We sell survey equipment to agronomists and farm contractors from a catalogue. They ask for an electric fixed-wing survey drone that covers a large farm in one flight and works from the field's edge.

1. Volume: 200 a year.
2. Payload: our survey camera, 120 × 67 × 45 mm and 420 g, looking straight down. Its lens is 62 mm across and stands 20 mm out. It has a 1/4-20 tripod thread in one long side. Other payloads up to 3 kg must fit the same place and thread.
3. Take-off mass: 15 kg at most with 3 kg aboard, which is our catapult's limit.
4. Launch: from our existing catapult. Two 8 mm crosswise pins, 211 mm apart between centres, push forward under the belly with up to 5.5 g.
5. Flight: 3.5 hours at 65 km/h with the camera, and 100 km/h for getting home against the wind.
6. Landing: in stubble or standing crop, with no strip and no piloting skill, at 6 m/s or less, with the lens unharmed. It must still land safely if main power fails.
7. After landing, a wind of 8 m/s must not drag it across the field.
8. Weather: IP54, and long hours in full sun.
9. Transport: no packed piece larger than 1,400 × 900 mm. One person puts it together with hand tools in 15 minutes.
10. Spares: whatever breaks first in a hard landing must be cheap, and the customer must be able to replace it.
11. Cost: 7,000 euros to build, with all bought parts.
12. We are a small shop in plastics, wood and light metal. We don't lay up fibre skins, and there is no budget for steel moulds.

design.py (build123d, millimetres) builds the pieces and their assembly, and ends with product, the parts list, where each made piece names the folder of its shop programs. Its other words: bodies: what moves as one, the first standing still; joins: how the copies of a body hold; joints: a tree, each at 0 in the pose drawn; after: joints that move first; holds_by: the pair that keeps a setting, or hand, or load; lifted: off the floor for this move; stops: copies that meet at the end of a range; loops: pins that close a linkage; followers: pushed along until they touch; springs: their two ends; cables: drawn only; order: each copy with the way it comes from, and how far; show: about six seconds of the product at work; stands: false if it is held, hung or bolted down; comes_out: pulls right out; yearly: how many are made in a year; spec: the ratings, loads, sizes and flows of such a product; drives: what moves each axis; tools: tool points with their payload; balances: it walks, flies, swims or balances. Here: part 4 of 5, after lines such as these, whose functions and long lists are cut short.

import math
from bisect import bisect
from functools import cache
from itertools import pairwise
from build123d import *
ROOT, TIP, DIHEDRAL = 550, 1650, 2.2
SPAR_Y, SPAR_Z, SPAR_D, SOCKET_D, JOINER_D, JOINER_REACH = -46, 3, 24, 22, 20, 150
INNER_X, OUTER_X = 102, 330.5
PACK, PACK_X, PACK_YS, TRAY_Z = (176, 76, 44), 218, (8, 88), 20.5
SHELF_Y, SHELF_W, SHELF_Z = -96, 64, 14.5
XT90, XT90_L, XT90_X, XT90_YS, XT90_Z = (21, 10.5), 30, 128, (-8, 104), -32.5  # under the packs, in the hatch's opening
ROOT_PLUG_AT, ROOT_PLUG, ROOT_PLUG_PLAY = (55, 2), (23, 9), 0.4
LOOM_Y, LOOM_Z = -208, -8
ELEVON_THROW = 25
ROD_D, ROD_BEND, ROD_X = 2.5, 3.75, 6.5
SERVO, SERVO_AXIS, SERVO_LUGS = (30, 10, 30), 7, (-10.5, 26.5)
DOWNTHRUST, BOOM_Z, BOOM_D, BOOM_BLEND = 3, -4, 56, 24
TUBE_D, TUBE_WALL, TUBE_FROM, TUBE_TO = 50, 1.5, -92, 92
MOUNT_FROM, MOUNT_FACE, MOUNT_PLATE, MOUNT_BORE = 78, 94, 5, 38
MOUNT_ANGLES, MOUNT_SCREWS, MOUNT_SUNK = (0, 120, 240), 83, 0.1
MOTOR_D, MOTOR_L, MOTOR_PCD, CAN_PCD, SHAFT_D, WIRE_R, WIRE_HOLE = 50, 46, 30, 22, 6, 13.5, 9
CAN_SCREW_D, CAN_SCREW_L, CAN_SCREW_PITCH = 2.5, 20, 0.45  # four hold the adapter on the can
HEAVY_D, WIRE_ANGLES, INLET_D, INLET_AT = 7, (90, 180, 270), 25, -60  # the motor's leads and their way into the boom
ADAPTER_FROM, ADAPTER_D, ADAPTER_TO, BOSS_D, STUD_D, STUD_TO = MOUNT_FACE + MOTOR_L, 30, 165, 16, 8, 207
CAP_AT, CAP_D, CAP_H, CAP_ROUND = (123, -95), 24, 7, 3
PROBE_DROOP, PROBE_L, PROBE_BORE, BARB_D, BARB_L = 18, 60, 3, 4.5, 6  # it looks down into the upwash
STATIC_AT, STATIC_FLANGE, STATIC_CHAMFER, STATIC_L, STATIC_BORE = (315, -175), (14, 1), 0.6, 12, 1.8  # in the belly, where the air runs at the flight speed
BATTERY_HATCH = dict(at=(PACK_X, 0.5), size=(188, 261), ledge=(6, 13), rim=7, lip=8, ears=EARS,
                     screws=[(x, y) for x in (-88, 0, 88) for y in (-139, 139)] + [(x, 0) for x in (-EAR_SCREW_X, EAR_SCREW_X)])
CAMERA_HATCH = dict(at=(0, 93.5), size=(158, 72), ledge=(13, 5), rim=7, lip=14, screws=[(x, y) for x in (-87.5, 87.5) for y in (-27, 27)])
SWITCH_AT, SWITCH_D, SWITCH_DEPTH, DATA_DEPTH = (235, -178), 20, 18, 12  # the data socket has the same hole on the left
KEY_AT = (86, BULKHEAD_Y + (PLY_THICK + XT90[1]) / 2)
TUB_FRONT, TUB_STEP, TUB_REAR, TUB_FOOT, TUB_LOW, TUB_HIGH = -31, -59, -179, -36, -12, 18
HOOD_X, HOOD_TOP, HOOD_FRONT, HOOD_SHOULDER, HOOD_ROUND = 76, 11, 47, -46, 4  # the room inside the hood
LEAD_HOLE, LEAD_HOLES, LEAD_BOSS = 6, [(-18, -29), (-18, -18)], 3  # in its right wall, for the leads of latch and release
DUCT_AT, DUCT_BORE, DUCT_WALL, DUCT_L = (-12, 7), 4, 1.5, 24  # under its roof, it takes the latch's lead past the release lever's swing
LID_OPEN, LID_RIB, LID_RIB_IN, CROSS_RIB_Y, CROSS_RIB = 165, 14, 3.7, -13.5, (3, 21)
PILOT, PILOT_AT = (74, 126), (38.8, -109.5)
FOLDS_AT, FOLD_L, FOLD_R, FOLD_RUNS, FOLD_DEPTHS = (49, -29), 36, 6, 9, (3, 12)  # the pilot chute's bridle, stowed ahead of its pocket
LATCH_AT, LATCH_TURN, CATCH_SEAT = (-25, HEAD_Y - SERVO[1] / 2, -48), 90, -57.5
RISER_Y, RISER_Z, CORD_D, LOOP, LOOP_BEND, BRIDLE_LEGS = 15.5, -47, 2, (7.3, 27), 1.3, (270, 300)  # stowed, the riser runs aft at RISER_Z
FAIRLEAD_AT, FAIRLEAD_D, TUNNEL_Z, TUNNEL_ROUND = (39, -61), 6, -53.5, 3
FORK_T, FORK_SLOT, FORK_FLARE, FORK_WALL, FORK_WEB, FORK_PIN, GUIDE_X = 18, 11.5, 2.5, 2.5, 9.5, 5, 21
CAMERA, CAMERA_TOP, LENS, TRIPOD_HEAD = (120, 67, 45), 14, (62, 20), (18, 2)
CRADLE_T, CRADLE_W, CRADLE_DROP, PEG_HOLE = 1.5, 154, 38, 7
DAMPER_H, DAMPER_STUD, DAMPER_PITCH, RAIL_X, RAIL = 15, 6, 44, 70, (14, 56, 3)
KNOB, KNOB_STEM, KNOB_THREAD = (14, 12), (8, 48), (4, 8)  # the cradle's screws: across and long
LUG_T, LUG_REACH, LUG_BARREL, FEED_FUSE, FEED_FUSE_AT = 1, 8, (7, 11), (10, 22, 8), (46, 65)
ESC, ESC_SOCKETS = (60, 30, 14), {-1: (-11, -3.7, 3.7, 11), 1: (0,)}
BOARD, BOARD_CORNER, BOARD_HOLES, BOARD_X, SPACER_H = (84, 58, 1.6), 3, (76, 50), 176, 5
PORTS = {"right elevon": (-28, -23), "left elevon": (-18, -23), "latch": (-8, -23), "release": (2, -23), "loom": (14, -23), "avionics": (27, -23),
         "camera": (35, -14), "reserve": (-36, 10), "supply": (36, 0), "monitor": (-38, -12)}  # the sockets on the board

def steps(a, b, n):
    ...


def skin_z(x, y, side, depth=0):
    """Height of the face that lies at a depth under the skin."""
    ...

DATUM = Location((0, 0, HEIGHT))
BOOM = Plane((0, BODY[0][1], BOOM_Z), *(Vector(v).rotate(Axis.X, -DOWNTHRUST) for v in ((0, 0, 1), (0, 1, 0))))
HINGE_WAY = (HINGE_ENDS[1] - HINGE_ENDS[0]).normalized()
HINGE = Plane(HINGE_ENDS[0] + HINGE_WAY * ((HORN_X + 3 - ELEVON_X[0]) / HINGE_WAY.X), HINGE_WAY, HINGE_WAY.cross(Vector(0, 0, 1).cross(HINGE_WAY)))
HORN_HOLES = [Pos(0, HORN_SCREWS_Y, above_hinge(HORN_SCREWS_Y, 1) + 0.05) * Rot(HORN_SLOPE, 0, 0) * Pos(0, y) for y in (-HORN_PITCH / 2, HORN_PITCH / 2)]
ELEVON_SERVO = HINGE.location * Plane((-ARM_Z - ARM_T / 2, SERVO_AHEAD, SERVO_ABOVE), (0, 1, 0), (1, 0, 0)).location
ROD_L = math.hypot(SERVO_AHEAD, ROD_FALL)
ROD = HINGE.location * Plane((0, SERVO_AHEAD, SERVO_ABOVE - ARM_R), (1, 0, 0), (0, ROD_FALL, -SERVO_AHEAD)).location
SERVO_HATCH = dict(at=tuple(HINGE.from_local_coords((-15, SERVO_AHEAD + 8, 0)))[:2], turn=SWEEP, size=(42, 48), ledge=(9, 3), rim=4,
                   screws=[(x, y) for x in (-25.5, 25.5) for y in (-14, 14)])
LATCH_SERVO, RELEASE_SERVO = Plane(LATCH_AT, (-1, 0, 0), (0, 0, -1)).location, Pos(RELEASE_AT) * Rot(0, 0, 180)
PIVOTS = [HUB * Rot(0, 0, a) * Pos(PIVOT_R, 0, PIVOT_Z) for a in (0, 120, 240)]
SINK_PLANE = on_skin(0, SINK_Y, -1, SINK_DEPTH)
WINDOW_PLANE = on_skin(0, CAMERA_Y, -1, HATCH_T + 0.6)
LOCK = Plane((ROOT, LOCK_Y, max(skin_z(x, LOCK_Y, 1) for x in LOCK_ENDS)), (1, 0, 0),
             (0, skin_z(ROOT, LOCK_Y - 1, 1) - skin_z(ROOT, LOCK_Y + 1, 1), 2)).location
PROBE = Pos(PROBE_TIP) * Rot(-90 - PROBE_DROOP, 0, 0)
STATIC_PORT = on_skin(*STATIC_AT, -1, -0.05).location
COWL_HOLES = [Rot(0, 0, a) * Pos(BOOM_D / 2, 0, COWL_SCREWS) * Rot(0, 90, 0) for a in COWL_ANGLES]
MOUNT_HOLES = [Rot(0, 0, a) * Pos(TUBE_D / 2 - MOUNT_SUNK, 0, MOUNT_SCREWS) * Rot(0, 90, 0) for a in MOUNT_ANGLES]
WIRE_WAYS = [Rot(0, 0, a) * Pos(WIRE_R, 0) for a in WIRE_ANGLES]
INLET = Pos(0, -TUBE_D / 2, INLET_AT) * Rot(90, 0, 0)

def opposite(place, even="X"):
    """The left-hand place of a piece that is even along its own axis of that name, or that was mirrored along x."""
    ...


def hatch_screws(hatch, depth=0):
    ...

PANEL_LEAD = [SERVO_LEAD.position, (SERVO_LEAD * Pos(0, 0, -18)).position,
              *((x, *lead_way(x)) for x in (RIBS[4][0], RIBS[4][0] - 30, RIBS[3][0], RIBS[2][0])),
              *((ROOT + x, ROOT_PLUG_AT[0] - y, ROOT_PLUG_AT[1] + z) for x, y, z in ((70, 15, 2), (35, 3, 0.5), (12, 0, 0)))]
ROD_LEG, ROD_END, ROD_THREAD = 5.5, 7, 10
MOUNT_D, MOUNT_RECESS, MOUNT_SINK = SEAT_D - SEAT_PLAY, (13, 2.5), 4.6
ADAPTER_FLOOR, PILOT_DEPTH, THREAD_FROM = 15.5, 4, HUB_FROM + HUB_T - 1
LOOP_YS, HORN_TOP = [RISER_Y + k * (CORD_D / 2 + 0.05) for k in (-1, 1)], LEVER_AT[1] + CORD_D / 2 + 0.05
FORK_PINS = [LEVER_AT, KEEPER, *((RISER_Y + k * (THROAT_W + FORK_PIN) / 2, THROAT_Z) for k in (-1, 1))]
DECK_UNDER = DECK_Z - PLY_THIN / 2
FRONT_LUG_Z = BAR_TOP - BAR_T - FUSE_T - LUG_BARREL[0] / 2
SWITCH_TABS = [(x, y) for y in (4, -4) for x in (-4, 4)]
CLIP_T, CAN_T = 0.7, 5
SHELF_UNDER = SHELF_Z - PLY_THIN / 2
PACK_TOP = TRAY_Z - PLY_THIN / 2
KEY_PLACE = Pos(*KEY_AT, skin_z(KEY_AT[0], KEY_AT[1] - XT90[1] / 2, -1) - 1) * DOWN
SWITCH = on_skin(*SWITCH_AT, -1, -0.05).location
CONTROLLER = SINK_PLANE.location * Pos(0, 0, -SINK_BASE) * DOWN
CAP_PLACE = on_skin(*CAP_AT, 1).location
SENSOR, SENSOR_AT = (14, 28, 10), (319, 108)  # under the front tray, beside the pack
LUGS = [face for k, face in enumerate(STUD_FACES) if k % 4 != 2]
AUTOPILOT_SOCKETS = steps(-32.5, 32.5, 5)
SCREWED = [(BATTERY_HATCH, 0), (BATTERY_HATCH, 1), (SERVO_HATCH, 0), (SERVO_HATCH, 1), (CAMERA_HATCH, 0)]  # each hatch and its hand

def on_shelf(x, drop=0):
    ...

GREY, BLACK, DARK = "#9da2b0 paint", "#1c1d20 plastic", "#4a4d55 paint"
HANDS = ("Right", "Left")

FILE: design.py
UP, BELOW, AHEAD, AFT = (0, 0, 1), (0, 0, -1), (0, 1, 0), (0, -1, 0)
THRUST = tuple(BOOM.z_dir)


def made(material, finish, *names, **more):
    return {name: {"folder": name.lower().replace(" ", "_"), "material": material, "finish": finish, **more} for name in names}


def bought(what, material, finish, grams, **more):
    return {"bought": what, "material": material, "finish": finish, "grams": grams, **more}


def handed(*names):
    return [f"{hand} {name}" for name in names for hand in HANDS]


def thread(d, pitch, start, end, male=False):
    return {"male": male, "d": d, "pitch": pitch, "from": list(start), "to": list(end)}


def copies(name, first, last=None):
    return [f"{name}-{k}" for k in range(first, (last or first) + 1)]


def side_of(hand, name, count=1):
    """One side's copies of a piece; hand is 0 on the right and 1 on the left."""
    return [f"{HANDS[hand]} {name}-1"] if name[0].islower() else copies(name, hand * count + 1, (hand + 1) * count)


def flipped(hand, vector):
    x, y, z = vector
    return (-x if hand else x, y, z)


def spot(point, hand=0):
    """A point of the airframe in the product."""
    return list((DATUM * Pos(flipped(hand, point))).position)


def normal(place):
    return Plane(place).z_dir


def put(names, way=None, travel=30, hand=0, **more):
    step = {"put": [names] if isinstance(names, str) else names, **more}
    return step if way is None else {**step, "from": list(flipped(hand, way)), "travel": travel}


def hatch_copies(name, hatch, hand=0):
    first = 1 + sum(len(other["screws"]) for other, _ in SCREWED[:SCREWED.index((hatch, hand))])
    return copies(name, first, first + len(hatch["screws"]) - 1)


def hatch_steps(name, hatch, hand=0):
    return [put(copy, normal(place), 20, hand) for copy, place in zip(hatch_copies(name, hatch, hand), hatch_screws(hatch))]


def glued(name, *others):
    return [[name, other, "glue"] for other in others]


MOTOR_NAME = "open brushless outrunner motor 5046, 550 rpm/V, 14.8 V 1300 W"
SERVO_NAME = "sealed wing servo 30 x 10 mm, 8 V, 1.06 N m, steel gears, two ball bearings"
BALL_LINK, ROOT_CONNECTOR, XT90_PAIR, KEY_PAIR = "ball link M2.5", "sealed 6-pin wing connector 10 A with floating contacts", "XT90-S connector 90 A", "XT90-S anti-spark arming key 90 A"
CARBON, FOAM_TAPE = ("carbon fibre", "#202124 plastic"), ("extra-soft microcellular foam sealing tape 4 x 4, 8 kPa at 25 %", "foam", "black rubber")
PIECES = {
    **made("ABS", GREY, "Upper shell", "Lower shell", *handed("upper skin", "lower skin", "elevon top", "elevon bottom")),
    **made("plywood", "plywood", "Inner wall", "Outer wall", "End rib", "Bulkhead", "Rear web", "Battery tray", "Shelf", "Camera deck",
           "Rear tray rib", "Front tray rib", "Deck rib", "Root rib", "Socket rib", "Servo rib", "Outer rib", "Spar web"),
    **made("plywood", DARK, "Hinge web", "Elevon web", "Elevon root rib", "Elevon tip rib", "Elevon bay rib", "Tip rib"),
    **made("plywood", GREY, *handed("fin")),
    **made("PA12", GREY, "Boom fairing", "Cowl", "Camera hatch", "Parachute lid", "Release hood", *handed("battery hatch", "servo cover", "tip block")),
    **made("PA12", "#d8d8d4 plastic", "Camera frame", "Parachute frame", "Cooling seat", "Lock block", "Horn block", "Lid catch",
           "Joiner nose", "Bus base", "Bus cover", *handed("battery frame", "servo frame", "probe seat", "joiner box")),
    **made("PA12", BLACK, "Horn", *handed("fin bracket")),
    **made("ABS", "#e4e6ec plastic", "Antenna cap", "Parachute tub"),
    **made("aluminium 6061-T6", "aluminium", "Boom tube", "Hub", "Release fork", "Kicker", "Cooling plate"),
    **made("aluminium 6061-T6", "aluminium", "Motor mount", threads=[
        thread(3, 0.5, *((hole * Pos(0, 0, (d - BOOM_D) / 2)).position for d in (MOUNT_D, MOUNT_BORE))) for hole in COWL_HOLES] + [
        thread(3, 0.5, *((hole * Pos(0, 0, (d - TUBE_D) / 2 + MOUNT_SUNK)).position for d in (MOUNT_D, MOUNT_BORE))) for hole in MOUNT_HOLES]),
    **made("aluminium 6061-T6", "#55585f anodised aluminium", "Air probe", "Static port"),
    **made("aluminium 6061-T6", "aluminium", "Cradle screw", threads=[thread(KNOB_THREAD[0], 0.7, (0, 0, KNOB_THREAD[1]), (0, 0, CRADLE_T), True)]),
    **made("aluminium 7075-T6", "black anodised aluminium", "Adapter", threads=[thread(STUD_D, 1.25, (0, 0, STUD_TO), (0, 0, THREAD_FROM), True)]),
    **made("aluminium 5052-H32", "aluminium", "Camera cradle", "Damper rail"),
    **made("stainless steel 304", "stainless steel", "Launch hook", "Lock link", "Release link", "Release lever", "Locating pin"),
    **made("phosphor bronze", "bronze", "Release pin"),
    **made("stainless spring steel 301", "stainless steel", "Pushrod", threads=[thread(ROD_D, 0.45, (ROD_X, ROD_L - ROD_END, 0), (ROD_X, ROD_L - ROD_END - ROD_THREAD, 0), True)]),
    **made("stainless steel 304", "stainless steel", "Kicker spring"),
    **made("brass C360", "brass", "Link bush", "Pin bush"),
    **made("copper", "tin", "Bus bar", "Short bar"),
    **made("FR4", "green", "Power board"),
    "Main spar": bought("roll-wrapped carbon tube 24 x 20, bore H8", *CARBON, 230),
    "Cross beam": bought("carbon tube 14 x 10", *CARBON, 24),
    "Joiner socket": bought("roll-wrapped carbon tube 22 x 20, bore H8", *CARBON, 15),
    "Joiner": bought("carbon joiner tube 19.9 x 16, ground to h8", *CARBON, 52),
    **{name: bought("glass-fibre joining tape 25 x 0.3", "glass fibre", "#d8d8c4 plastic", grams) for part, grams in (("body strip", 7), ("panel strip", 14)) for name in handed(part)},
    **{name: bought("6 mm XPS core sheet with a 50 g/m2 glass face, 290 g/m2", "rigid XPS", "#c8dbe6 plastic", grams) for names, grams in (
        (["Upper middle lining"], 19), (["Lower middle lining"], 3), (["Upper tail lining", "Lower tail lining"], 13), (handed("upper side lining"), 24),
        (handed("lower side lining"), 6), (handed("upper outer lining", "lower outer lining"), 20)) for name in names},
    **{name: bought("two-part rigid polyurethane pour foam, 32 kg/m3", "foam", "#e6d9a8 plastic", grams) for part, grams in (("nose foam", 58), ("tail foam", 66)) for name in handed(part)},
    **{name: bought("pultruded carbon strip 8 x 1", *CARBON, 13) for name in handed("upper spar cap", "lower spar cap")},
    **{name: bought("aramid hinge tape 18 mm", "fabric", GREY, 4, flexible=True) for name in handed("hinge tape")},
    **{name: bought(*FOAM_TAPE, 1) for name in (*handed("battery seal"), "Camera seal")},
    "Lid seal": bought(*FOAM_TAPE, 1),  # 24 N on the whole lid
    "Cooling seal": bought("soft closed-cell silicone foam sealing tape 3 x 2", *FOAM_TAPE[1:], 0.3),
    **{name: bought("polyurethane sealant, a bead of 3 mm", "rubber", "black rubber", 1) for name in (*handed("hook sealant"), "Socket sealant")},
    "Vent": bought("self-adhesive membrane vent 14 mm", "fabric", "white fabric", 0.1),
    "Window": bought("optical glass disc 55 x 2", "glass", "clear", 12),
    "Motor stator": bought(MOTOR_NAME, "steel", "copper", 170, threads=[thread(4, 0.7, p.position, p.position + Vector(0, 0, 8)) for p in PolarLocations(MOTOR_PCD / 2, 4, 45)]),
    "Motor rotor": bought(MOTOR_NAME, "steel", "blackened steel", 130,
                          threads=[thread(CAN_SCREW_D, CAN_SCREW_PITCH, p.position + Vector(0, 0, MOTOR_L), p.position + Vector(0, 0, MOTOR_L - CAN_T))
                                   for p in PolarLocations(CAN_PCD / 2, 4, 45)]),
    "Blade": bought("folding carbon propeller blade 15 x 12", *CARBON, 16),
    "Grommet": bought("rubber grommet 9 mm", "rubber", "black rubber", 0.3),
    "Hood grommet": bought("rubber sealing grommet 6 mm", "rubber", "black rubber", 0.1),
    "Boom grommet": bought("rubber grommet 25 mm", "rubber", "black rubber", 1),
    "Servo case": bought(SERVO_NAME, "aluminium", "#b02a24 anodised aluminium", 25),
    "Servo arm": bought(SERVO_NAME, "aluminium", "aluminium", 3),
    "Ball socket": bought(BALL_LINK, "PA6", BLACK, 1, threads=[thread(ROD_D, 0.45, (0, 2 - ROD_END - ROD_THREAD, 0), (0, 0.4 - ROD_END, 0))]),
    "Ball": bought(BALL_LINK, "brass", "brass", 0.4),
    "Rod keeper": bought("pushrod keeper clip 2.5 mm", "PA6", BLACK, 0.2),
    "Lock knob": bought("knurled thumb screw M4 x 8", "aluminium", BLACK, 2, threads=[thread(4, 0.7, (0, 0, 0), (0, 0, -8), True)]),
    "Root socket": bought(ROOT_CONNECTOR, "PA6", "#2f8f4e plastic", 3),
    "Root plug": bought(ROOT_CONNECTOR, "PA6", "#2f8f4e plastic", 3),
    "Battery socket": bought(XT90_PAIR, "PA6", "#e8b818 plastic", 8),
    "Battery plug": bought(XT90_PAIR, "PA6", "#e8b818 plastic", 8),
    "Arming socket": bought(KEY_PAIR, "PA6", "#e8b818 plastic", 10),
    "Arming key": bought(KEY_PAIR, "PA6", "#c0281e plastic", 10),
    "Battery": bought("cased lithium-ion battery 14.8 V 20 Ah with protection and thermistor", "ABS", "#27508f plastic", 1300),
    "Battery strap": bought("hook-and-loop cinch strap 25 mm", "fabric", "black fabric", 7),
    "Main fuse": bought("MIDI fuse 100 A 32 V", "copper", "#3a6fb5 plastic", 4),
    "Feed fuse": bought("in-line holder with blade fuse 10 A 32 V", "PA6", BLACK, 4),
    "Current sensor": bought("bolt-on Hall current sensor 150 A, 5 V", "copper", BLACK, 7),
    "Main switch": bought("two-pole round rocker switch 10 A 24 V, IP65, with boot and gasket", "PA6", BLACK, 8),
    "Data socket": bought("USB-C panel socket 20 mm, IP67, with gasket, screw cap and lead", "PA6", BLACK, 12),
    "Cable lug": bought("crimp lug 10 mm2 M5 with insulated barrel", "copper", "tin", 3),
    "Motor controller": bought("brushless motor controller 14.8 V 100 A with brake", "aluminium", BLACK, 85),
    "Board spacer": bought("nylon spacer 6 x 3.2 x 5", "PA6", "white plastic", 0.1),
    "Reserve pack": bought("lithium battery 7.4 V 0.8 Ah with protection and thermistor", "ABS", "#27508f plastic", 48),
    "Beacon": bought("self-contained tracking beacon", "ABS", "#d9731a plastic", 25),
    "Autopilot pad": bought("damping foam pad 3 mm", "foam", "black rubber", 1),
    "Autopilot": bought("autopilot with inertial sensors and log card, 5 V 3 W", "ABS", BLACK, 60),
    "Satellite receiver": bought("two-antenna satellite receiver with compass, 5 V 1 W", "aluminium", "aluminium", 30),
    "Satellite antenna": bought("satellite patch antenna 19 mm", "ceramic", "#c9b48a plastic", 7),
    "Radio": bought("telemetry radio 868 MHz, 5 V 4 W", "aluminium", "aluminium", 28),
    "Radio antenna": bought("self-adhesive antenna 868 MHz", "FR4", BLACK, 2),
    "Airspeed sensor": bought("air data sensor 5 V, differential and absolute pressure, two hose stubs", "ABS", BLACK, 6),
    "Canopy": bought(f"nylon parachute 7.5 m2, drag area 9 m2, with lines, riser and a Dyneema bridle with legs of {BRIDLE_LEGS[0]} and {BRIDLE_LEGS[1]} mm, "
                     "packed in its deployment bag", "fabric", "#e2621b fabric", 483),
    "Pilot chute": bought("nylon pilot chute 0.6 m with a 2 m bridle, folded", "fabric", "#e8d21c fabric", 25),
    "Riser ring": bought("spliced Dyneema loop 2 mm, 4 kN", "fabric", "#e8d21c fabric", 0.2),
    "Lever spacer": bought("nylon spacer 8 x 5.2 x 3", "PA6", "white plastic", 0.1),
    "Camera": bought("24 megapixel camera with 20 mm lens and USB port, 8 V 4 W", "ABS", BLACK, 420,
                     threads=[thread(6.35, 1.27, (0, CAMERA[1] / 2, -CAMERA[2] / 2), (0, CAMERA[1] / 2 - 7, -CAMERA[2] / 2))]),
    "Tripod screw": bought("low-head tripod screw 1/4-20", "stainless steel", "stainless steel", 5, threads=[thread(6.35, 1.27, (0, 0, 0), (0, 0, -7), True)]),
    "Damper": bought("rubber bobbin mount 10 x 15, M3 studs", "rubber", "black rubber", 3,
                     threads=[thread(3, 0.5, (0, 0, k * DAMPER_H / 2), (0, 0, k * (DAMPER_H / 2 + DAMPER_STUD)), True) for k in (-1, 1)]),
    **{name: {"bought": what} for name, what in {
        "Hook screw": "ISO7380 M4x16", "Hook washer": "ISO7089 M4", "Hook nut": "ISO10511 M4", "Hatch insert": "INSERT M3x4", "Hatch screw": "ISO7380 M3x6",
        "Mount screw": "ISO10642 M3x6", "Motor screw": "ISO4762 M4x12", "Bearing outer ring": "BEARING 686", "Bearing inner ring": "BEARING 686",
        "Shaft clip": "DIN6799 5", "Adapter screw": f"ISO4762 M{CAN_SCREW_D}x{CAN_SCREW_L}", "Drive pin": "ISO2338 2x10", "Blade screw": "ISO7380 M3x20", "Blade nut": "ISO10511 M3",
        "Fork pin": "ISO2338 5x18", "Lock insert": "INSERT M4x5", "Tip insert": "INSERT M3x4", "Bracket screw": "ISO7380 M3x8", "Fin insert": "INSERT M4x5",
        "Servo screw": "TAPPING 2.2x6.5", "Ball screw": "ISO4762 M2x16", "Ball nut": "ISO10511 M2", "Link screw": "ISO4762 M2.5x8", "Link nut": "ISO10511 M2.5",
        "Servo bolt": "ISO4762 M2x35", "Servo nut": "ISO10511 M2", "Catch screw": "TAPPING 2.2x9.5", "Kicker clip": "DIN6799 3.2", "Mount seal": "ORING 44x1.5",
        "Hinge pin": "ISO2338 3x14", "Cover insert": "INSERT M3x4", "Cover screw": "ISO7380 M3x6", "Plate insert": "INSERT M3x4", "Plate screw": "ISO7380 M3x6",
        "Stud": "STUD M5x12", "Stud nut": "ISO7040 M5", "Board screw": "ISO7380 M3x16", "Board nut": "ISO10511 M3", "Damper nut": "ISO4032 M3",
        "Rail nut": "CLINCH M4", "Buffer": "FOOT 12x8", "Fairlead": "ISO2338 6x18"}.items()},
    "Cowl screw": {"bought": "ISO10642 M3x8", "finish": "stainless steel"},
    "Hub washer": {"bought": "ISO7089 M8", "finish": "blackened steel"},
    "Hub nut": {"bought": "ISO7040 M8", "finish": "blackened steel"},
    "Horn screw": {"bought": "TAPPING 2.2x16", "finish": "blackened steel"},
    "Shear screw": {"bought": "ISO7045 M4x8", "material": "PA6", "finish": "#d5d7de plastic"},
    "Fin screw": {"bought": "ISO10642 M4x10", "material": "PA6", "finish": "#b4b7c0 plastic"},
}
PANEL_RIBS = ("Root rib", "Socket rib", "Elevon bay rib", "Servo rib", "Outer rib", "Tip rib")
LININGS = {shell: [f"{name}-1" for name in (f"{shell} middle lining", f"{shell} tail lining", *handed(f"{shell.lower()} side lining", f"{shell.lower()} outer lining"))]
           for shell in ("Upper", "Lower")}
ELEVON_INSIDE = ("Elevon web", "Elevon root rib", "Elevon tip rib", "Horn block")


def side_joins(hand):
    def one(name):
        return side_of(hand, name)[0]
    shells, skins, flaps = ("Upper shell-1", "Lower shell-1"), (one("upper skin"), one("lower skin")), (one("elevon top"), one("elevon bottom"))
    joins = [join for wall in ("Inner wall", "Outer wall", "End rib") for join in glued(one(wall), "Main spar-1", *shells)]
    joins += glued(one("Inner wall"), "Bulkhead-1", "Camera deck-1", "Rear web-1", "Deck rib-1", *copies("Cross beam", 1, 2), *side_of(hand, "Battery socket", 2))
    joins += [join for board in (one("Shelf"), *side_of(hand, "Battery tray", 2)) for join in glued(board, one("Inner wall"), one("Outer wall"))]
    joins += glued(one("battery frame"), shells[1]) + glued(one("battery hatch"), one("battery seal")) + glued(shells[0], one("Antenna cap"))
    joins += glued(one("body strip"), *shells) + glued(one("panel strip"), *skins) + glued(one("probe seat"), one("body strip"), one("Air probe"))
    joins += [join for rib, tray in zip(("Rear tray rib", "Front tray rib"), side_of(hand, "Battery tray", 2))
              for join in glued(one(rib), tray, shells[0], one("Inner wall"), one("Outer wall"))]
    joins += glued(one("Satellite antenna"), one("Antenna cap")) + glued(one("Outer wall"), "Rear web-1")
    joins += glued(one("hook sealant"), shells[1], one("Launch hook")) + glued(one("Static port"), shells[1])
    joins += glued(one("nose foam"), *skins) + glued(one("tail foam"), *skins)
    inner_block, outer_block = side_of(hand, "Lock block", 2)
    joins += glued(one("End rib"), one("Root socket"), one("Pin bush"), inner_block) + glued(one("Root rib"), one("Root plug"), outer_block, one("Locating pin"))
    joins += glued(inner_block, shells[0]) + glued(outer_block, skins[0])
    joins += [join for part in (*PANEL_RIBS, "Hinge web", "tip block") for join in glued(one(part), *skins)]
    joins += glued(*skins) + glued(one("Spar web"), *(one(rib) for rib in PANEL_RIBS[1:5]))
    joins += glued(one("upper spar cap"), skins[0], one("Spar web")) + glued(one("lower spar cap"), skins[1], one("Spar web"))
    joins += glued(one("Joiner socket"), one("Root rib"), one("Socket rib"), one("Joiner")) + glued(one("servo frame"), *skins)
    joins += glued(one("joiner box"), *map(one, ("Joiner socket", "Root rib", "Socket rib", "Spar web", "upper spar cap", "lower spar cap")), *skins)
    joins += glued(one("Joiner"), one("Joiner nose"))
    joins += glued(*flaps) + [join for part in ELEVON_INSIDE for join in glued(one(part), *flaps)] + glued(one("hinge tape"), skins[1], flaps[1])
    joins += [[one("Rod keeper"), one("Pushrod"), "clamp"]]
    # The inserts are melted in, and the straps are cinched and shut by hook and loop
    seats = [*zip(side_of(hand, "Lock insert", 2), side_of(hand, "Lock block", 2)),
             *((insert, one("tip block")) for insert in side_of(hand, "Tip insert", 2)),
             *((insert, one("fin bracket")) for insert in side_of(hand, "Fin insert", 2)),
             *((insert, one("battery frame")) for insert in hatch_copies("Hatch insert", BATTERY_HATCH, hand)),
             *((insert, one("servo frame")) for insert in hatch_copies("Hatch insert", SERVO_HATCH, hand))]
    straps = side_of(hand, "Battery strap", 4)
    return joins + [[*seat, "press"] for seat in seats] + [[strap, pack, "tie"] for k, strap in enumerate(straps)
                                                            for pack in (side_of(hand, name, 2)[k // 2] for name in ("Battery", "Battery tray"))]


def elevon_joints(hand):
    name, axis = HANDS[hand].lower(), list(Vector(flipped(hand, HINGE_WAY)) * (-1 if hand else 1))
    return [{"name": f"{name} elevon", "type": "hinge", "on": "airframe", "moves": f"{name} elevon", "at": spot(HINGE.origin, hand), "axis": axis,
             "range": [-ELEVON_THROW, ELEVON_THROW], "flexes": side_of(hand, "hinge tape")[0]},
            {"name": f"{name} servo", "type": "hinge", "on": "airframe", "moves": f"{name} servo arm", "at": spot(ELEVON_SERVO.position, hand), "axis": axis},
            {"name": f"{name} rod end", "type": "hinge", "on": f"{name} servo arm", "moves": f"{name} pushrod", "at": spot(ROD.position, hand), "axis": axis}]

def side_bodies(hand):
    name = HANDS[hand].lower()
    flap = ("elevon top", "elevon bottom", *ELEVON_INSIDE, "Horn", "Ball", "Ball screw", "Ball nut")
    return {f"{name} elevon": [side_of(hand, part)[0] for part in flap] + side_of(hand, "Horn screw", 2),
            f"{name} servo arm": side_of(hand, "Servo arm"),
            f"{name} pushrod": [side_of(hand, part)[0] for part in ("Pushrod", "Rod keeper", "Ball socket")]}


def panel_steps(hand):
    """A panel with its elevon, drive and fin bracket, built aside."""
    def step(name, way=None, travel=40, count=1):
        return put(side_of(hand, name, count), way, travel, hand)
    name, out, inboard, lock_up = HANDS[hand].lower(), (1, 0, 0), (-1, 0, 0), normal(LOCK)
    return [
        {"group": f"{name} elevon", "steps": [step("elevon bottom"), *(step(part, UP) for part in ELEVON_INSIDE), step("elevon top", UP),
                                              step("Horn", BELOW), step("Horn screw", normal(HINGE.location * HORN_HOLES[0]), count=2)]},
        {"group": f"{name} servo", "steps": [step("servo cover"), put(side_of(hand, "Servo case") + side_of(hand, "Servo arm"), HINGE.z_dir, 40, hand),
                                             step("Servo screw", HINGE.z_dir, count=2)]},
        {"group": f"{name} rod", "steps": [step("Pushrod"), put(side_of(hand, "Ball socket") + side_of(hand, "Ball"), Plane(ROD).y_dir, 20, hand)]},
        {"group": f"{name} root", "steps": [step("Root rib"), step("Joiner socket", out, 20), put(f"Lock block-{2 * hand + 2}", out, 20, hand),
                                            put(f"Lock insert-{2 * hand + 2}", lock_up, 10, hand), step("joiner box", out, 160), step("Socket rib", out, 20),
                                            step("Joiner", inboard, 170), step("Joiner nose", inboard, 20), step("Locating pin", inboard), step("Root plug", inboard)]},
        {"group": f"{name} tip", "steps": [step("tip block"), step("Tip insert", BELOW, count=2)]},
        {"group": f"{name} servo frame", "steps": [step("servo frame"), *hatch_steps("Hatch insert", SERVO_HATCH, hand)]},
        {"group": f"{name} panel", "steps": [
            step("lower skin"), step("panel strip", UP), step("lower spar cap", UP), put(f"@{name} servo frame", UP), put(f"@{name} root", UP, 60),
            *(step(rib, UP) for rib in PANEL_RIBS[2:]), step("Spar web", UP, 60), step("Hinge web", UP), put(f"@{name} tip", UP),
            step("upper spar cap", UP), step("upper skin", UP, 60), put(side_of(hand, "nose foam") + side_of(hand, "tail foam"), in_place="poured"),
            put(f"@{name} elevon", AFT, 90), step("hinge tape", BELOW, 60),
            put(f"@{name} servo", -HINGE.z_dir, 40, hand), *hatch_steps("Hatch screw", SERVO_HATCH, hand),
            put(f"@{name} rod", HINGE_WAY, 20, hand), step("Rod keeper", -HINGE_WAY, 10), step("Ball screw", HINGE_WAY, 20), step("Ball nut", -HINGE_WAY, 10),
            step("fin bracket", BELOW), step("Bracket screw", BELOW, count=2), step("Fin insert", out, 20, 2)]}]


def frame_steps(hand):
    def step(name, way, travel=40, count=1):
        return put(side_of(hand, name, count), way, travel, hand)
    out, past_hood = (1, 0, 0), [flipped(hand, (-15, 0, 0)), (0, 6, 0), (0, 0, -80)]
    return [step("Launch hook", out), step("Hook screw", out, count=4), *(put(side_of(hand, part, 4), path=past_hood) for part in ("Hook washer", "Hook nut")),
            step("Battery socket", out, count=2), step("Battery tray", out, 460, 2), step("Shelf", out, 460), step("Outer wall", out, 230),
            step("Rear tray rib", UP), step("Front tray rib", UP), step("End rib", out), step("Pin bush", out), step("Root socket", out),
            put(f"Lock block-{2 * hand + 1}", UP, 30), put(f"Lock insert-{2 * hand + 1}", normal(LOCK), 10, hand)]


def field_steps(hand):
    name, lock_up = HANDS[hand].lower(), normal(LOCK)
    return [put(side_of(hand, "Airspeed sensor"), path=[(0, 0, -5), flipped(hand, (-30, 0, 0)), (0, 0, -100)]),
            put(side_of(hand, "Battery", 2), BELOW, 100), put(side_of(hand, "Battery strap", 4), in_place="tied"),
            put(side_of(hand, "Battery plug", 2), path=[flipped(hand, (15, 0, 0)), (0, 0, -60)]), put(f"@{name} battery hatch", BELOW, 60),
            *hatch_steps("Hatch screw", BATTERY_HATCH, hand),
            put(f"@{name} panel", (1, 0, 0), 170, hand), *(put(side_of(hand, part), lock_up, 40) for part in ("Lock link", "Lock knob", "Shear screw")),
            put(side_of(hand, "fin"), (1, 0, 0), 30, hand), put(side_of(hand, "Fin screw", 2), (1, 0, 0), 20, hand)]


BACK = tuple(-BOOM.z_dir)
# Screws in metal threads without a lock nut are set with threadlocker. Each E-clip springs open as it is pushed on from the side.
ORDER = [
    *({"group": bar.lower(), "steps": [put(bar), put(copies("Stud", *studs), UP)]}
      for bar, studs in (("Bus bar-1", (1, 3)), ("Short bar-1", (4,)), ("Bus bar-2", (5, 7)), ("Short bar-2", (8,)))),
    *({"group": f"rail {k}", "steps": [put(f"Damper rail-{k}"), put(f"Rail nut-{k}", UP)]} for k in (1, 2)),
    {"group": "deck", "steps": [
        put("Camera deck-1"), put("Deck rib-1", UP), put(["Bus base-1", "Feed fuse-1"], BELOW), put(copies("Cover insert", 1, 2), BELOW),
        *(put(f"@{bar} bar-{k}", BELOW) for bar in ("bus", "short") for k in (1, 2)), put(copies("Damper", 1, 4), BELOW), put(copies("Damper nut", 1, 4), UP),
        put("@rail 1", BELOW), put("@rail 2", BELOW), put(copies("Damper nut", 5, 8), BELOW)]},
    {"group": "fork", "steps": [
        put("Release fork-1"), put("Release lever-1", AFT), put(copies("Lever spacer", 1, 2), AFT), put([*copies("Fork pin", 1, 4), "Fairlead-1"], (1, 0, 0)),
        put("Riser ring-1", in_place="threaded"), put("Release pin-1", (1, 0, 0), 40)]},
    {"group": "latch", "steps": [put(["Servo case-3", "Servo arm-3"]), put(copies("Servo nut", 1, 2), AFT)]},
    {"group": "crank", "steps": [put(["Servo case-4", "Servo arm-4"]), put(copies("Servo nut", 3, 4), AFT),
                                 put("Release link-1", UP), put("Link bush-1", UP), put("Link screw-1", UP), put("Link nut-1", BELOW)]},
    {"group": "release", "steps": [
        put("Release hood-1"), put(copies("Hood grommet", 1, 2), (1, 0, 0), 10), put("@fork", BELOW, 90), put(copies("Cross beam", 1, 2), (1, 0, 0), 200),
        put("@latch", BELOW, 60), put("@crank", BELOW, 80), put(copies("Servo bolt", 1, 4), AHEAD, 40), put("Link bush-2", BELOW, 80), put("Link screw-2", BELOW, 80),
        put(copies("Buffer", 1, 2), AHEAD)]},
    {"group": "bulkhead", "steps": [put("Bulkhead-1"), put(copies("Buffer", 3, 4), AFT)]},
    {"group": "frame", "steps": [
        put("Inner wall-1"), put("Main spar-1", (-1, 0, 0), 670), *(put(part, (-1, 0, 0), 460) for part in ("@deck", "@bulkhead", "@release", "Inner wall-2")),
        *frame_steps(0), *frame_steps(1), put("Rear web-1", UP, 100), put("Radio antenna-1", (-1, 0, 0)), put("Arming socket-1", AHEAD, 90),
        put(copies("Board spacer", 1, 4), BELOW, 90), put("Power board-1", BELOW, 90), put(copies("Board screw", 1, 4), BELOW, 90), put(copies("Board nut", 1, 4), UP)]},
    {"group": "kicker", "steps": [put("Kicker-1"), put("Kicker spring-1", UP, 70)]},
    {"group": "parachute bay", "steps": [
        put("Parachute frame-1"), put("Parachute tub-1", UP), put("@kicker", BELOW, 70), put("Kicker clip-1", (-1, 0, 0), 10, in_place="opened")]},
    {"group": "upper shell", "steps": [put("Upper shell-1"), put(LININGS["Upper"], BELOW, 60)]},
    *({"group": frame.lower(), "steps": [put(f"{frame}-1"), *hatch_steps("Hatch insert", hatch, hand)]} for frame, hatch, hand in (
        ("Right battery frame", BATTERY_HATCH, 0), ("Left battery frame", BATTERY_HATCH, 1), ("Camera frame", CAMERA_HATCH, 0))),
    {"group": "cooling seat", "steps": [put("Cooling seat-1"), put(copies("Plate insert", 1, 2), SINK_PLANE.z_dir)]},
    {"group": "controller", "steps": [put("Cooling plate-1"), put(["Motor controller-1", "Cooling seal-1"], -SINK_PLANE.z_dir)]},
    {"group": "motor", "steps": [
        put("Motor stator-1"), put(["Bearing outer ring-1", "Bearing inner ring-1"], BACK), put(["Bearing outer ring-2", "Bearing inner ring-2"], THRUST),
        put("Motor rotor-1", THRUST, 60), put("Shaft clip-1", -BOOM.x_dir, in_place="opened"), put("Motor mount-1", BACK), put(copies("Motor screw", 1, 4), BACK),
        put(copies("Grommet", 1, 3), BACK), put("Mount seal-1", BACK),
        put("Adapter-1", THRUST), put(copies("Adapter screw", 1, 4), THRUST, 70), put("Drive pin-1", THRUST, 50)]},
    {"group": "propeller", "steps": [put("Hub-1"), *(step for k, pivot in enumerate(PIVOTS, 1) for step in (
        put(f"Blade-{k}", BACK), put(f"Blade screw-{k}", -Plane(pivot).y_dir), put(f"Blade nut-{k}", Plane(pivot).y_dir)))]},
    {"group": "camera", "steps": [put("Camera cradle-1"), put("Camera-1", BELOW, 60), put("Tripod screw-1", AHEAD)]},
    {"group": "camera hatch", "steps": [put("Camera hatch-1"), put("Window-1", -WINDOW_PLANE.z_dir), put("Camera seal-1", UP)]},
    *({"group": hatch.lower(), "steps": [put(f"{hatch}-1"), put(f"{seal}-1", UP)]}
      for hatch, seal in (*zip(handed("battery hatch"), handed("battery seal")), ("Parachute lid", "Lid seal"))),
    *({"group": f"antenna {k}", "steps": [put(f"Antenna cap-{k}"), put(f"Satellite antenna-{k}", -normal(CAP_PLACE), 20, k - 1)]} for k in (1, 2)),
    *panel_steps(0), *panel_steps(1),
    put("Lower shell-1"), put(LININGS["Lower"], UP, 90), *(put(f"@{group}", UP, 110) for group in ("right battery frame", "left battery frame", "camera frame", "parachute bay")),
    put("@cooling seat", UP, 90), put(["Right body strip-1", "Left body strip-1", "Vent-1"], UP, 90), put("Main switch-1", normal(SWITCH), 40),
    put("Data socket-1", normal(SWITCH), 40, 1), *(put(f"Static port-{hand + 1}", normal(STATIC_PORT), 20, hand) for hand in (0, 1)), put("@frame", UP, 130),
    put(["Right hook sealant-1", "Left hook sealant-1", "Socket sealant-1"], in_place="poured"),
    put("Boom tube-1", THRUST, 120), put("Boom grommet-1", (-1, 0, 0), 10), put(["Right probe seat-1", "Left probe seat-1"], path=[(0, -15, 0), (0, 0, 70)]),
    put("@upper shell", UP, 90), put("Boom fairing-1", THRUST, 160),
    put(copies("Air probe", 1, 2), normal(PROBE), 60), put("@antenna 1", UP), put("@antenna 2", UP),
    put("@motor", THRUST, 40), *(put(f"Mount screw-{k}", normal(BOOM.location * hole), 20) for k, hole in enumerate(MOUNT_HOLES, 1)),
    put("@controller", SINK_PLANE.z_dir, 50), put(copies("Plate screw", 1, 2), SINK_PLANE.z_dir),
    put("Cowl-1", THRUST, 140), *(put(f"Cowl screw-{k}", normal(BOOM.location * hole), 20) for k, hole in enumerate(COWL_HOLES, 1)),
    put("@propeller", THRUST, 60), put("Hub washer-1", THRUST), put("Hub nut-1", THRUST),
    put(["Reserve pack-1", "Beacon-1", "Autopilot pad-1", "Satellite receiver-1", "Radio-1"], BELOW, 100), put("Autopilot-1", BELOW, 100),
    put(["Main fuse-1", "Current sensor-1"], BELOW, 110), put(["Cable lug-1", "Cable lug-4"], path=[(0, 0, -11), (0, 10, 0), (0, 0, -100)]),
    put(["Cable lug-3", "Cable lug-6"], path=[(0, 0, -11), (0, -6, 0), (0, 0, -100)]), put(["Cable lug-2", "Cable lug-5"], BELOW, 110), put(copies("Stud nut", 1, 8), BELOW, 110),
    put("Bus cover-1", BELOW, 110), put(copies("Cover screw", 1, 2), BELOW, 100),
    put("@camera", BELOW, 110), put(copies("Cradle screw", 1, 2), BELOW, 100), put("@camera hatch", BELOW),
    *hatch_steps("Hatch screw", CAMERA_HATCH),
    put("Canopy-1", BELOW, 100), put("Lid catch-1", path=[[0, -8, 0], [0, 0, -50]]), put("Pilot chute-1", BELOW, 50), put("@parachute lid", BELOW, 50),
    *(put(f"Hinge pin-{hand + 1}", (1, 0, 0), 20, hand) for hand in (0, 1)), put(copies("Catch screw", 1, 2), BELOW), *field_steps(0), *field_steps(1), put("Arming key-1", BELOW, 50),
]


def cable(d, colour, *points, hand=0, on="airframe", last="airframe"):
    """A cable through these points of one body; its far end may be on another."""
    way = [Vector(p) for p in points]
    legs = [(b - a).normalized() for a, b in zip(way, way[1:])]
    runs = [legs[0], *((a + b).normalized() for a, b in zip(legs, legs[1:])), legs[-1]]
    bodies = [on] * (len(way) - 1) + [last]
    return {"d": d, "finish": f"{colour} rubber", "through": [[body, spot(p, hand), flipped(hand, run)] for body, p, run in zip(bodies, way, runs)]}


def servo_lead(*points, hand=0):
    """Minus, plus and pulse, side by side."""
    return [cable(1.3, colour, *(Vector(p) + Vector(0, dy, dz) for p in points), hand=hand)
            for colour, dy, dz in (("brown", -0.7, -0.4), ("red", 0.7, -0.4), ("orange", 0, 0.8))]


def slack_loop(start, ahead):
    """A heavy lead leaves the controller's left end and turns up in a half circle, which lets the plate come 40 mm out of the belly."""
    x, y, z = start
    return [start, (x - 15, y, z + 0.5), *((x - 36 - 3 * HEAVY_D * math.sin(math.radians(a)), y + ahead * a / 180, z + 3 + 3 * HEAVY_D * (1 - math.cos(math.radians(a))))
                                           for a in steps(0, 180, 4))]


def camera_loop(hand):
    """A lead hangs beside the camera, so that it is unplugged once the camera is out of the belly."""
    way = [(CAMERA[0] / 2, 72, 0), (68, 72, -3), (72, 74, -14), (73, 76, -37), (74, 73, -44), (75, 66, -47), (77, 59, -44), (79, 56, -37)]
    return [flipped(hand, point) for point in way]


def folded_bridle():
    """Half a metre of the pilot chute's bridle lies in loose folds between the lid's ribs, and pays out as the lid opens; the bag is 0.3 m away then."""
    (x, y), rows = FOLDS_AT, [(-2, 0, 2, 0)[k % 4] * FOLD_R for k in range(FOLD_RUNS)]
    plan = [(PILOT_AT[0] - FOLD_R, PILOT_AT[1] + PILOT[1] / 2), (PILOT_AT[0] - 0.7 * FOLD_R, y + rows[0] - 0.3 * FOLD_R), (PILOT_AT[0], y + rows[0])]
    for k, (row, following) in enumerate(pairwise(rows)):
        plan += [(x, y + row), *((x + (-1) ** k * (FOLD_L / 2 + FOLD_R * math.sin(a)), y + (row + following + (row - following) * math.cos(a)) / 2) for a in steps(0, math.pi, 6))]
    plan += [(x + k * FOLD_L / 4, y + rows[-1]) for k in (-1, 0, 1)]
    depths = [*steps(*FOLD_DEPTHS, len(plan) - 2), LID_RIB]
    return [(*point, skin_z(*point, -1, depth)) for point, depth in zip(plan, depths)]


def phase(k, colour):
    """From the controller through the boom to the motor."""
    inlet = BOOM.location * INLET * Rot(0, 0, 120 * k - 90) * Pos(5, 0)
    return cable(HEAVY_D, colour, *slack_loop(esc_end(-1, ESC_SOCKETS[-1][k + 1]), 2 + k), *((inlet * Pos(0, 0, out)).position for out in (14, 3, -7)),
                 *((BOOM.location * WIRE_WAYS[k] * Pos(0, 0, s)).position for s in (-10, 60, MOUNT_FACE - MOUNT_PLATE, MOUNT_FACE + 6)))


def esc_end(hand, y):
    return (CONTROLLER * Pos(hand * ESC[0] / 2, y, ESC[2] - 4)).position


def pack_lead(pack, socket, pole):
    """From the pack's end, down and round under the pack to its plug."""
    way = 1 if socket < pack else -1
    start, end, face, back = socket + 35 * way - 0.6 * pole, socket + pole, PACK_X - PACK[0] / 2, XT90_X + 10
    bend = abs(start - end) / 2
    return [(face, start, -9), (face - 9, start, -10), (face - 18, start, -21), (face - 9, start, XT90_Z + 1), (back, start, XT90_Z),
            (back + 0.8 * bend, start - 0.4 * way * bend, XT90_Z), (back + 0.8 * bend + 4, end + 0.6 * way * bend, XT90_Z), (back + 7, end + 0.5 * way, XT90_Z), (back, end, XT90_Z)]


def from_socket(y):
    return [(XT90_X - XT90_L, y, XT90_Z), (91, y, XT90_Z + 3), (86.5, y, XT90_Z + 13)]


def behind_tub(dy, dz):
    """From the right bay to the left one, through the holes in the inner walls."""
    return [(x, LOOM_Y + dy + y, LOOM_Z + dz) for x, y in ((140, 18), (INNER_X, 0), (0, 0), (-INNER_X, 0), (-140, 18))]


def over_spar(dx, dz):
    """From the camera bay to the right shelf."""
    return [(88 + dx, -15, 23 + dz), (90 + dx, SPAR_Y, 23 + dz), (92 + dx / 2, -80, 8 + dz), (INNER_X, -120 + 2 * dx, -14 + dz), (122, -128 + dx, -16 + dz)]


def under_spar(dx, dz):
    """From the camera bay to the left shelf."""
    return [(-81.5, 24, -20 + dz), (-81.5, -16, -20 + dz), (-90 + dx, SPAR_Y, -21 + dz), (-INNER_X, -105, -18 + dz), (-130, -140, -10 + dz)]


def past_camera(dz):
    """From the bulkhead's left window to the hood."""
    return [(-74, 134, -12 + dz), (-81.5, 124, -14 + dz), (-82, 70, -20 + dz)]


def from_hood(k):
    """A servo lead leaves the well by its grommet, and passes under the main spar to the right shelf."""
    y, z = LEAD_HOLES[k]
    return [(HOOD_X - 8, y, z), (HOOD_X, y, z), (HOOD_X + 4, y, z), (HOOD_X + 8, y - 1, z), (91, y - 10, z), (92, SPAR_Y, z), (95, -80, z / 2 - 10), (INNER_X, -104, z / 2 - 10), (122, -126, z / 2 - 8)]


def switch_tab(k, away=0):
    return (SWITCH * Pos(*SWITCH_TABS[k], -SWITCH_DEPTH - 7 - away)).position


def port(name, dy=0):
    return (on_shelf(BOARD_X, SPACER_H) * Pos(*PORTS[name], BOARD[2] + 6) * Pos(0, dy)).position


# rear and middle of the plus bar and behind the fuse; rear and middle of the minus bar and behind the sensor
LUG_ENDS = [(lug * Pos(0, LUG_REACH + LUG_BARREL[1], LUG_BARREL[0] / 2)).position for lug in LUGS]
FEED_ENDS = [(FEED_FUSE_AT[0], FEED_FUSE_AT[1] + k * FEED_FUSE[1] / 2, DECK_UNDER - FEED_FUSE[2] / 2) for k in (1, -1)]
AUTOPILOT_PORTS = [(-178 - x, SHELF_Y - 20, SHELF_UNDER - 9.5) for x in AUTOPILOT_SOCKETS]
SENSOR_ENDS = [(SENSOR_AT[0], SENSOR_AT[1] + k * SENSOR[1] / 2, PACK_TOP - SENSOR[2] / 2) for k in (1, -1)]
SENSOR_LEAD = [Vector(SENSOR_ENDS[1]) - Vector(4, 0), (315, 40, 12), (315, -10, 0), (314, SPAR_Y, -14), (305, -100, -14), (280, -140, -10)]
STATIC_HOSE = [*((STATIC_PORT * Pos(0, 0, -STATIC_L - k)).position for k in (0, 3)), (315, -163, -6), (320, -144, -1), (322, -100, -4), (322, SPAR_Y, -14),
               (322, -10, -2), (322, 40, 11), Vector(SENSOR_ENDS[1]) + Vector(3, 0)]
DATA_END = [(opposite(SWITCH) * Pos(0, 0, -DATA_DEPTH - k)).position for k in (5, 0)]
# The bridle's front leg: its loop lies over the horn, and it runs under the throat's front pin and over the fairlead.
FRONT_LEG = [*((k * LOOP[0] / 2, LOOP_YS[1], HORN_TOP - drop) for k, drop in ((0.2, 15), (1, 7), (1, 1), (0.7, 0), (-0.7, 0), (-1, 1), (-1, 7), (0, 16))),
             *((0, y + (d + CORD_D) / 2 * math.cos(math.radians(a)), z + (d + CORD_D) / 2 * math.sin(math.radians(a)))
               for (y, z), d, angles in ((FORK_PINS[3], FORK_PIN, (180, 240, 295)), (FAIRLEAD_AT, FAIRLEAD_D, (115, 60, 0, -70))) for a in angles),
             (0, 28, -67.5), (0, LOOP_YS[0], HORN_TOP - LOOP[1])]
THROUGH_DUCT = [(k * DUCT_L / 2, *DUCT_AT) for k in (-1.5, -1, 1, 1.5)]
KEY_TOP = KEY_PLACE.position.Z + 24
CENTRE_LEAD = [(ROOT - 14, *ROOT_PLUG_AT), (500, 50, 0), (440, 5, -12), (400, SPAR_Y, -19), (365, -92, -15), (OUTER_X, -108, -12)]

# Supply rails
#   Main, 14.8 V: four 20 Ah packs in parallel, each through its XT90 pair (3 mm2 leads) to the two bus bars; 1,184 Wh. All loads return through the current sensor.
#   Motor, 14.8 V 90 A peak: plus bar, 100 A fuse, arming key, 100 A controller, sensor, minus bar, in 10 mm2 wire. Pulling the key cuts the motor.
#   Power board, 14.8 V: plus bar, 10 A feed fuse, first pole of the main switch, 7 A fuse on the board.
#   Servos, 8 V 3 A for the elevons and 8 V 3 A for latch, release and camera: power board.
#   Avionics, 5 V 3 A: power board; the autopilot passes it on to receiver, radio, current sensor and airspeed sensors.
#   Reserve, 7.4 V: second pole of the main switch, then through diodes to latch, release and the 5 V converter, so that the parachute opens without main power.
#     The 8 V rail keeps it charged to 7.7 V, with 0.17 A at most. With the switch off, nothing draws on it.
#   Like sockets on the board have like pins: XT30 for the main feed, JST VH for the reserve, and JST PH with 2 pins for the avionics,
#     4 for the monitor and 6 for the loom; servos and camera have 3, all as minus, 8 V, signal.
# Signals
#   The autopilot drives the four servos and the shutter through the board's loom, and the motor controller by a lead of its own.
#   It reads the main and the reserve voltage by the monitor lead, and the current sensor: it turns home on a low battery, and opens the parachute if main power fails.
#   It holds the motor to 90 A, and to 45 A when only two packs are aboard.
#   Each elevon lead parts at the root plug. Both patch antennas go to the satellite receiver.
#   Each probe has its own airspeed sensor, with a second hose to its own static port; the sensors also give the height. The vent only lets the hull breathe.
#   The pictures leave the camera by its USB lead and the data socket in the belly.
CABLES = [
    *(cable(4, colour, *pack_lead(pack, y, pole), hand=hand) for hand in (0, 1) for pack, y in zip(PACK_YS, XT90_YS) for colour, pole in (("red", 5), ("black", -5))),
    *(cable(4, colour, *way, LUG_ENDS[1], hand=hand) for hand, colour, pole in ((0, "red", 5), (1, "black", -5)) for way in (
        [*from_socket(XT90_YS[1] + pole), (86, 98 + pole / 2, 10), (82, 97, 23), (72, 95, 28), (54, 93.2, 27.6)],
        [*from_socket(XT90_YS[0] + pole), (89, 10 + pole, -4), (88, 22, 8), (87, 37, 16), (87, 66, 24), (82, 82, 27), (70, 88, 28), (54, 88.8, 27.6)])),
    *(cable(4, colour, *way, LUG_ENDS[3], hand=hand) for hand, colour, pole, z in ((0, "black", -5, 25), (1, "red", 5, 17)) for way in (
        [*from_socket(XT90_YS[1] + pole), (92, 88, 0), (93, 58, 8), (92, 37, 20 + z / 4), (78, 26, z + 2), (50, 25, z), (2, 27, z), (-12, 33, z / 2 + 14), (-16.5, 44, 27.6)],
        [*from_socket(XT90_YS[0] + pole), (81.5, pole - 6, z - 12), (72, pole, z), (50, 12, z), (0, 21, z), (-16, 30, z / 2 + 14), (-20, 44, 27.6)])),
    cable(HEAVY_D, "red", LUG_ENDS[2], (48.5, 143, FRONT_LUG_Z), (57, 159, 23), (74, 165, 14), (88, 158, 0), (KEY_AT[0] + 5, 150, -16), (KEY_AT[0] + 5, KEY_AT[1], KEY_TOP)),
    cable(HEAVY_D, "red", (KEY_AT[0] - 5, KEY_AT[1], KEY_TOP), (80, 149, -20), (70, 152, -5), (53, 163, 2), (48, 182, 0), (63, 196, -7), (83, 190, -17), (86, 172, -27),
          (71, 161, -33), (48, 159.8, -36), esc_end(1, 0)),
    cable(HEAVY_D, "black", *slack_loop(esc_end(-1, ESC_SOCKETS[-1][0]), 0)[:-2], (-89, 150, 4), (-82, 160, 18), (-68, 165, 24), (-53, 158, 26),
          (-48.5, 143, FRONT_LUG_Z), LUG_ENDS[5]),
    *(phase(k, colour) for k, colour in enumerate(("red", "yellow", "black"))),
    cable(2, "red", LUG_ENDS[1], (43, 88, 28), (46, 82, 29.5), FEED_ENDS[0]),
    cable(2, "red", FEED_ENDS[1], (46, 42, 31), (62, 16, 32), *over_spar(3, 0), (190, -160, -6), switch_tab(0, 10), switch_tab(0)),
    cable(2, "red", switch_tab(2), switch_tab(2, 10), (200, -160, 0), (150, -120, -12), port("supply", -2.5) - Vector(0, 0, 8), port("supply", 2.5)),
    cable(2, "black", LUG_ENDS[5], (-54, 135, 29), (-70, 132, 32), (-82, 116, 32), (-82, 56, 32), (-60, 28, 33), (0, 10, 33), (60, 2, 32), *over_spar(3, 3), port("supply", -2.5)),
    cable(3, "black", *camera_loop(0), (80, 55, -20), (80, 54, 6), (78, 49, 20), (76, 32, 33), (82, 8, 33), *over_spar(-1, 5), (150, -130, -10), port("camera")),
    cable(3, "grey", *camera_loop(1), (-81, 52, -30), (-81.5, 40, -26), *under_spar(3, -5), (-190, -166, -8), (-218, -172, -10), (-230, -173, -14), *DATA_END),
    *servo_lead((RELEASE_SERVO * Pos(8, 0, -SERVO[2])).position, (51.5, 16, -44), (52, 7, -47), (55, -6, -34), (60, -16, -21), *from_hood(1), (155, -132, -14), port("release")),
    *servo_lead((LATCH_SERVO * Pos(8, 0, -SERVO[2])).position, (-33, 16, -11), (-32, 3, 0), (-27, -9, 6), *THROUGH_DUCT, (32, -15, 3), (46, -22, -20), (57, -21, -28),
                *from_hood(0), (160, -136, -18), port("latch")),
    *servo_lead(*PANEL_LEAD), *servo_lead(*PANEL_LEAD, hand=1),
    *servo_lead(*CENTRE_LEAD, (270, -118, -16), (225, -120, -14), port("right elevon")),
    *servo_lead(port("left elevon"), (180, -150, -16), *behind_tub(-7, 3), (-230, -145, -16), *(flipped(1, p) for p in CENTRE_LEAD[::-1])),
    cable(5, "grey", port("loom"), (160, -145, -18), *behind_tub(0, -6), (-147, -150, 0), AUTOPILOT_PORTS[0]),
    cable(2.5, "red", port("avionics"), (148, -145, -12), *behind_tub(7, -2), (-159, -150, 0), AUTOPILOT_PORTS[1]),
    cable(2.5, "white", port("monitor"), (212, -116, -10), (190, -150, -10), *behind_tub(7, 3), (-171, -150, 0), AUTOPILOT_PORTS[2]),
    cable(1.6, "black", (230, SHELF_Y + 9, 4), (222, SHELF_Y + 9.5, -8), port("reserve", -2)),
    cable(1.6, "red", (240, SHELF_Y - 27.5, 4), (242, -150, 2), switch_tab(1, 10), switch_tab(1)),
    cable(1.6, "red", switch_tab(3), switch_tab(3, 10), (232, -150, -2), (222, -110, -12), port("reserve", 2) - Vector(0, 0, 8), port("reserve", 2)),
    cable(2, "white", (-33, 121, 25), (-33, 128, 25), (-37, 133, 18), (-56, 134, 0), *past_camera(3), *under_spar(0, 3), (-165, -138, 0), AUTOPILOT_PORTS[2]),
    cable(2, "white", (CONTROLLER * Pos(-27, -11, ESC[2])).position, (-30, 147, -28), (-42, 150, -20), (-48, 168, -16), (-62, 174, -16), (-70, 162, -15), (-68, 144, -13),
          *past_camera(0), *under_spar(0, 0), (-180, -138, 0), AUTOPILOT_PORTS[3]),
    cable(2, "white", *SENSOR_LEAD, (200, -152, 6), *behind_tub(2, 6), (-196, -150, 0), AUTOPILOT_PORTS[4]),
    cable(2, "white", *SENSOR_LEAD, (206, -140, -2), flipped(1, AUTOPILOT_PORTS[4]), hand=1),
    cable(2.5, "grey", (-240, SHELF_Y - 24, 7), (-236, -134, 6), (-214, -134, 4), AUTOPILOT_PORTS[5]),
    cable(2.5, "grey", (-291, SHELF_Y - 26, 6.5), (-280, -142, 4), (-222, -142, 2), AUTOPILOT_PORTS[5]),
    cable(2, "black", (-298, SHELF_Y - 28.5, 6), (-301, -152, 2), (-306, -174, 1), (-OUTER_X, -184, -4), (-340, -192, -5), (-OUTER_X - 3, -204, -4.5)),
    cable(2, "black", CAP_PLACE.position, (*CAP_AT, 20), (*CAP_AT, 4), (124, -112, -6), (128, -160, -4), *behind_tub(-2, 8)[1:], (-240, -150, 2), (-257, SHELF_Y - 24, 7)),
    cable(2, "black", CAP_PLACE.position, (*CAP_AT, 20), (*CAP_AT, 4), (135, -104, -8), (200, -132, -8), (248, -136, 0), (257, SHELF_Y - 24, 7), hand=1),
    *(cable(5.5, "clear", *((PROBE * Pos(0, 0, -PROBE_L - k)).position for k in (0, 10)), (298, 146, 9), (317, 136, 13.5), SENSOR_ENDS[0], hand=hand) for hand in (0, 1)),
    *(cable(5.5, "clear", *STATIC_HOSE, hand=hand) for hand in (0, 1)),
    cable(CORD_D, "yellow", *FRONT_LEG, on="riser ring", last="riser ring"),
    cable(4, "yellow", FRONT_LEG[-1], (0, 6, -66.5), (0, -1, -62), (0, -6, RISER_Z - 4), (0, -16, RISER_Z), (0, TUB_FRONT - 1.5, RISER_Z), on="riser ring", last="canopy"),
    cable(CORD_D, "yellow", *folded_bridle(), on="pilot chute", last="canopy"),
]
OPENED = {"latch": LATCH_TURN, "lid": LID_OPEN}

product = {
    "name": "Survey flying wing",
    "yearly": 200,
    "balances": True,
    "stands": False,  # it is held by the catapult, flies, or hangs under the canopy, which sets it down on its back
    "pieces": PIECES,
    "bodies": {
        "airframe": [],
        "propeller": ["Motor rotor-1", *copies("Bearing inner ring", 1, 2), "Shaft clip-1", "Adapter-1", *copies("Adapter screw", 1, 4), "Drive pin-1", "Hub-1",
                      "Hub washer-1", "Hub nut-1", *copies("Blade screw", 1, 3), *copies("Blade nut", 1, 3)],
        **{f"blade {k}": copies("Blade", k) for k in (1, 2, 3)},
        **side_bodies(0), **side_bodies(1),
        "latch": ["Servo arm-3"], "lid": ["Parachute lid-1", "Lid seal-1", "Lid catch-1", *copies("Catch screw", 1, 2)], "kicker": ["Kicker-1", "Kicker clip-1"],
        "canopy": ["Canopy-1"], "pilot chute": ["Pilot chute-1"], "riser ring": ["Riser ring-1"], "release lever": ["Release lever-1"],
        "release crank": ["Servo arm-4", "Link bush-1", "Link screw-1", "Link nut-1"], "release link": ["Release link-1"],
        "release pin": ["Release pin-1", "Link bush-2", "Link screw-2"]},
    "joins": [
        *side_joins(0), *side_joins(1),
        *glued("Upper shell-1", "Lower shell-1", "Bulkhead-1", "Rear web-1", "Deck rib-1", "Boom fairing-1"),
        *glued("Lower shell-1", "Bulkhead-1", "Rear web-1", "Boom fairing-1", "Camera frame-1", "Parachute frame-1", "Cooling seat-1", "Vent-1", "Main switch-1", "Data socket-1"),
        *(join for shell, linings in LININGS.items() for join in glued(f"{shell} shell-1", *linings)), *glued("Camera frame-1", "Parachute frame-1", "Bulkhead-1"),
        *glued("Release hood-1", "Parachute frame-1", "Parachute tub-1", *copies("Cross beam", 1, 2), *copies("Buffer", 1, 2)), *glued("Bulkhead-1", *copies("Buffer", 3, 4)),
        *([f"Rail nut-{k}", f"Damper rail-{k}", "press"] for k in (1, 2)),
        *glued("Boom tube-1", "Bulkhead-1", "Boom fairing-1"), *glued("Arming socket-1", "Bulkhead-1"), *glued("Socket sealant-1", "Lower shell-1", "Arming socket-1"),
        *glued("Camera deck-1", "Deck rib-1", "Bus base-1", *copies("Damper nut", 1, 4)), *glued("Shelf-1", *copies("Board nut", 1, 4)),
        *glued("Bus base-1", *copies("Bus bar", 1, 2), *copies("Short bar", 1, 2)),
        *([stud, f"{'Short' if k % 4 == 3 else 'Bus'} bar-{k // 4 + 1}", "press"] for k, stud in enumerate(copies("Stud", 1, 8))),
        *glued("Cooling plate-1", "Cooling seal-1"), *glued("Camera hatch-1", "Camera seal-1", "Window-1"),
        *glued("Release fork-1", *copies("Cross beam", 1, 2)), *([pin, "Release fork-1", "press"] for pin in (*copies("Fork pin", 1, 4), "Fairlead-1")),
        *glued("Parachute frame-1", "Parachute tub-1", *copies("Hinge pin", 1, 2)),
        *glued("Parachute lid-1", "Lid seal-1"), *glued("Servo case-3", *copies("Servo nut", 1, 2)), *glued("Servo case-4", *copies("Servo nut", 3, 4)),
        # These units sit on double-sided tape, the controller on thermal tape, and peel off for a change
        *glued("Cooling plate-1", "Motor controller-1"), *([f"Airspeed sensor-{k}", f"Battery tray-{2 * k}", "glue"] for k in (1, 2)),
        *glued("Camera deck-1", "Feed fuse-1"), *glued("Shelf-1", "Reserve pack-1", "Beacon-1"), *glued("Shelf-2", "Autopilot pad-1", "Satellite receiver-1", "Radio-1"),
        *glued("Autopilot pad-1", "Autopilot-1"), *glued("Outer wall-2", "Radio antenna-1"),
        # The inserts are melted in, and the grommets are squeezed into their holes
        *([insert, "Camera frame-1", "press"] for insert in hatch_copies("Hatch insert", CAMERA_HATCH)),
        *([f"{insert} insert-{k}", seat, "press"] for k in (1, 2) for insert, seat in (("Cover", "Bus base-1"), ("Plate", "Cooling seat-1"))),
        *([sleeve, "Motor mount-1", "press"] for sleeve in copies("Grommet", 1, 3)), ["Boom grommet-1", "Boom tube-1", "press"], ["Drive pin-1", "Adapter-1", "press"],
        *([sleeve, "Release hood-1", "press"] for sleeve in copies("Hood grommet", 1, 2)),
        *([f"Bearing {ring} ring-{k}", seat, "press"] for k in (1, 2) for ring, seat in (("outer", "Motor stator-1"), ("inner", "Motor rotor-1")))],
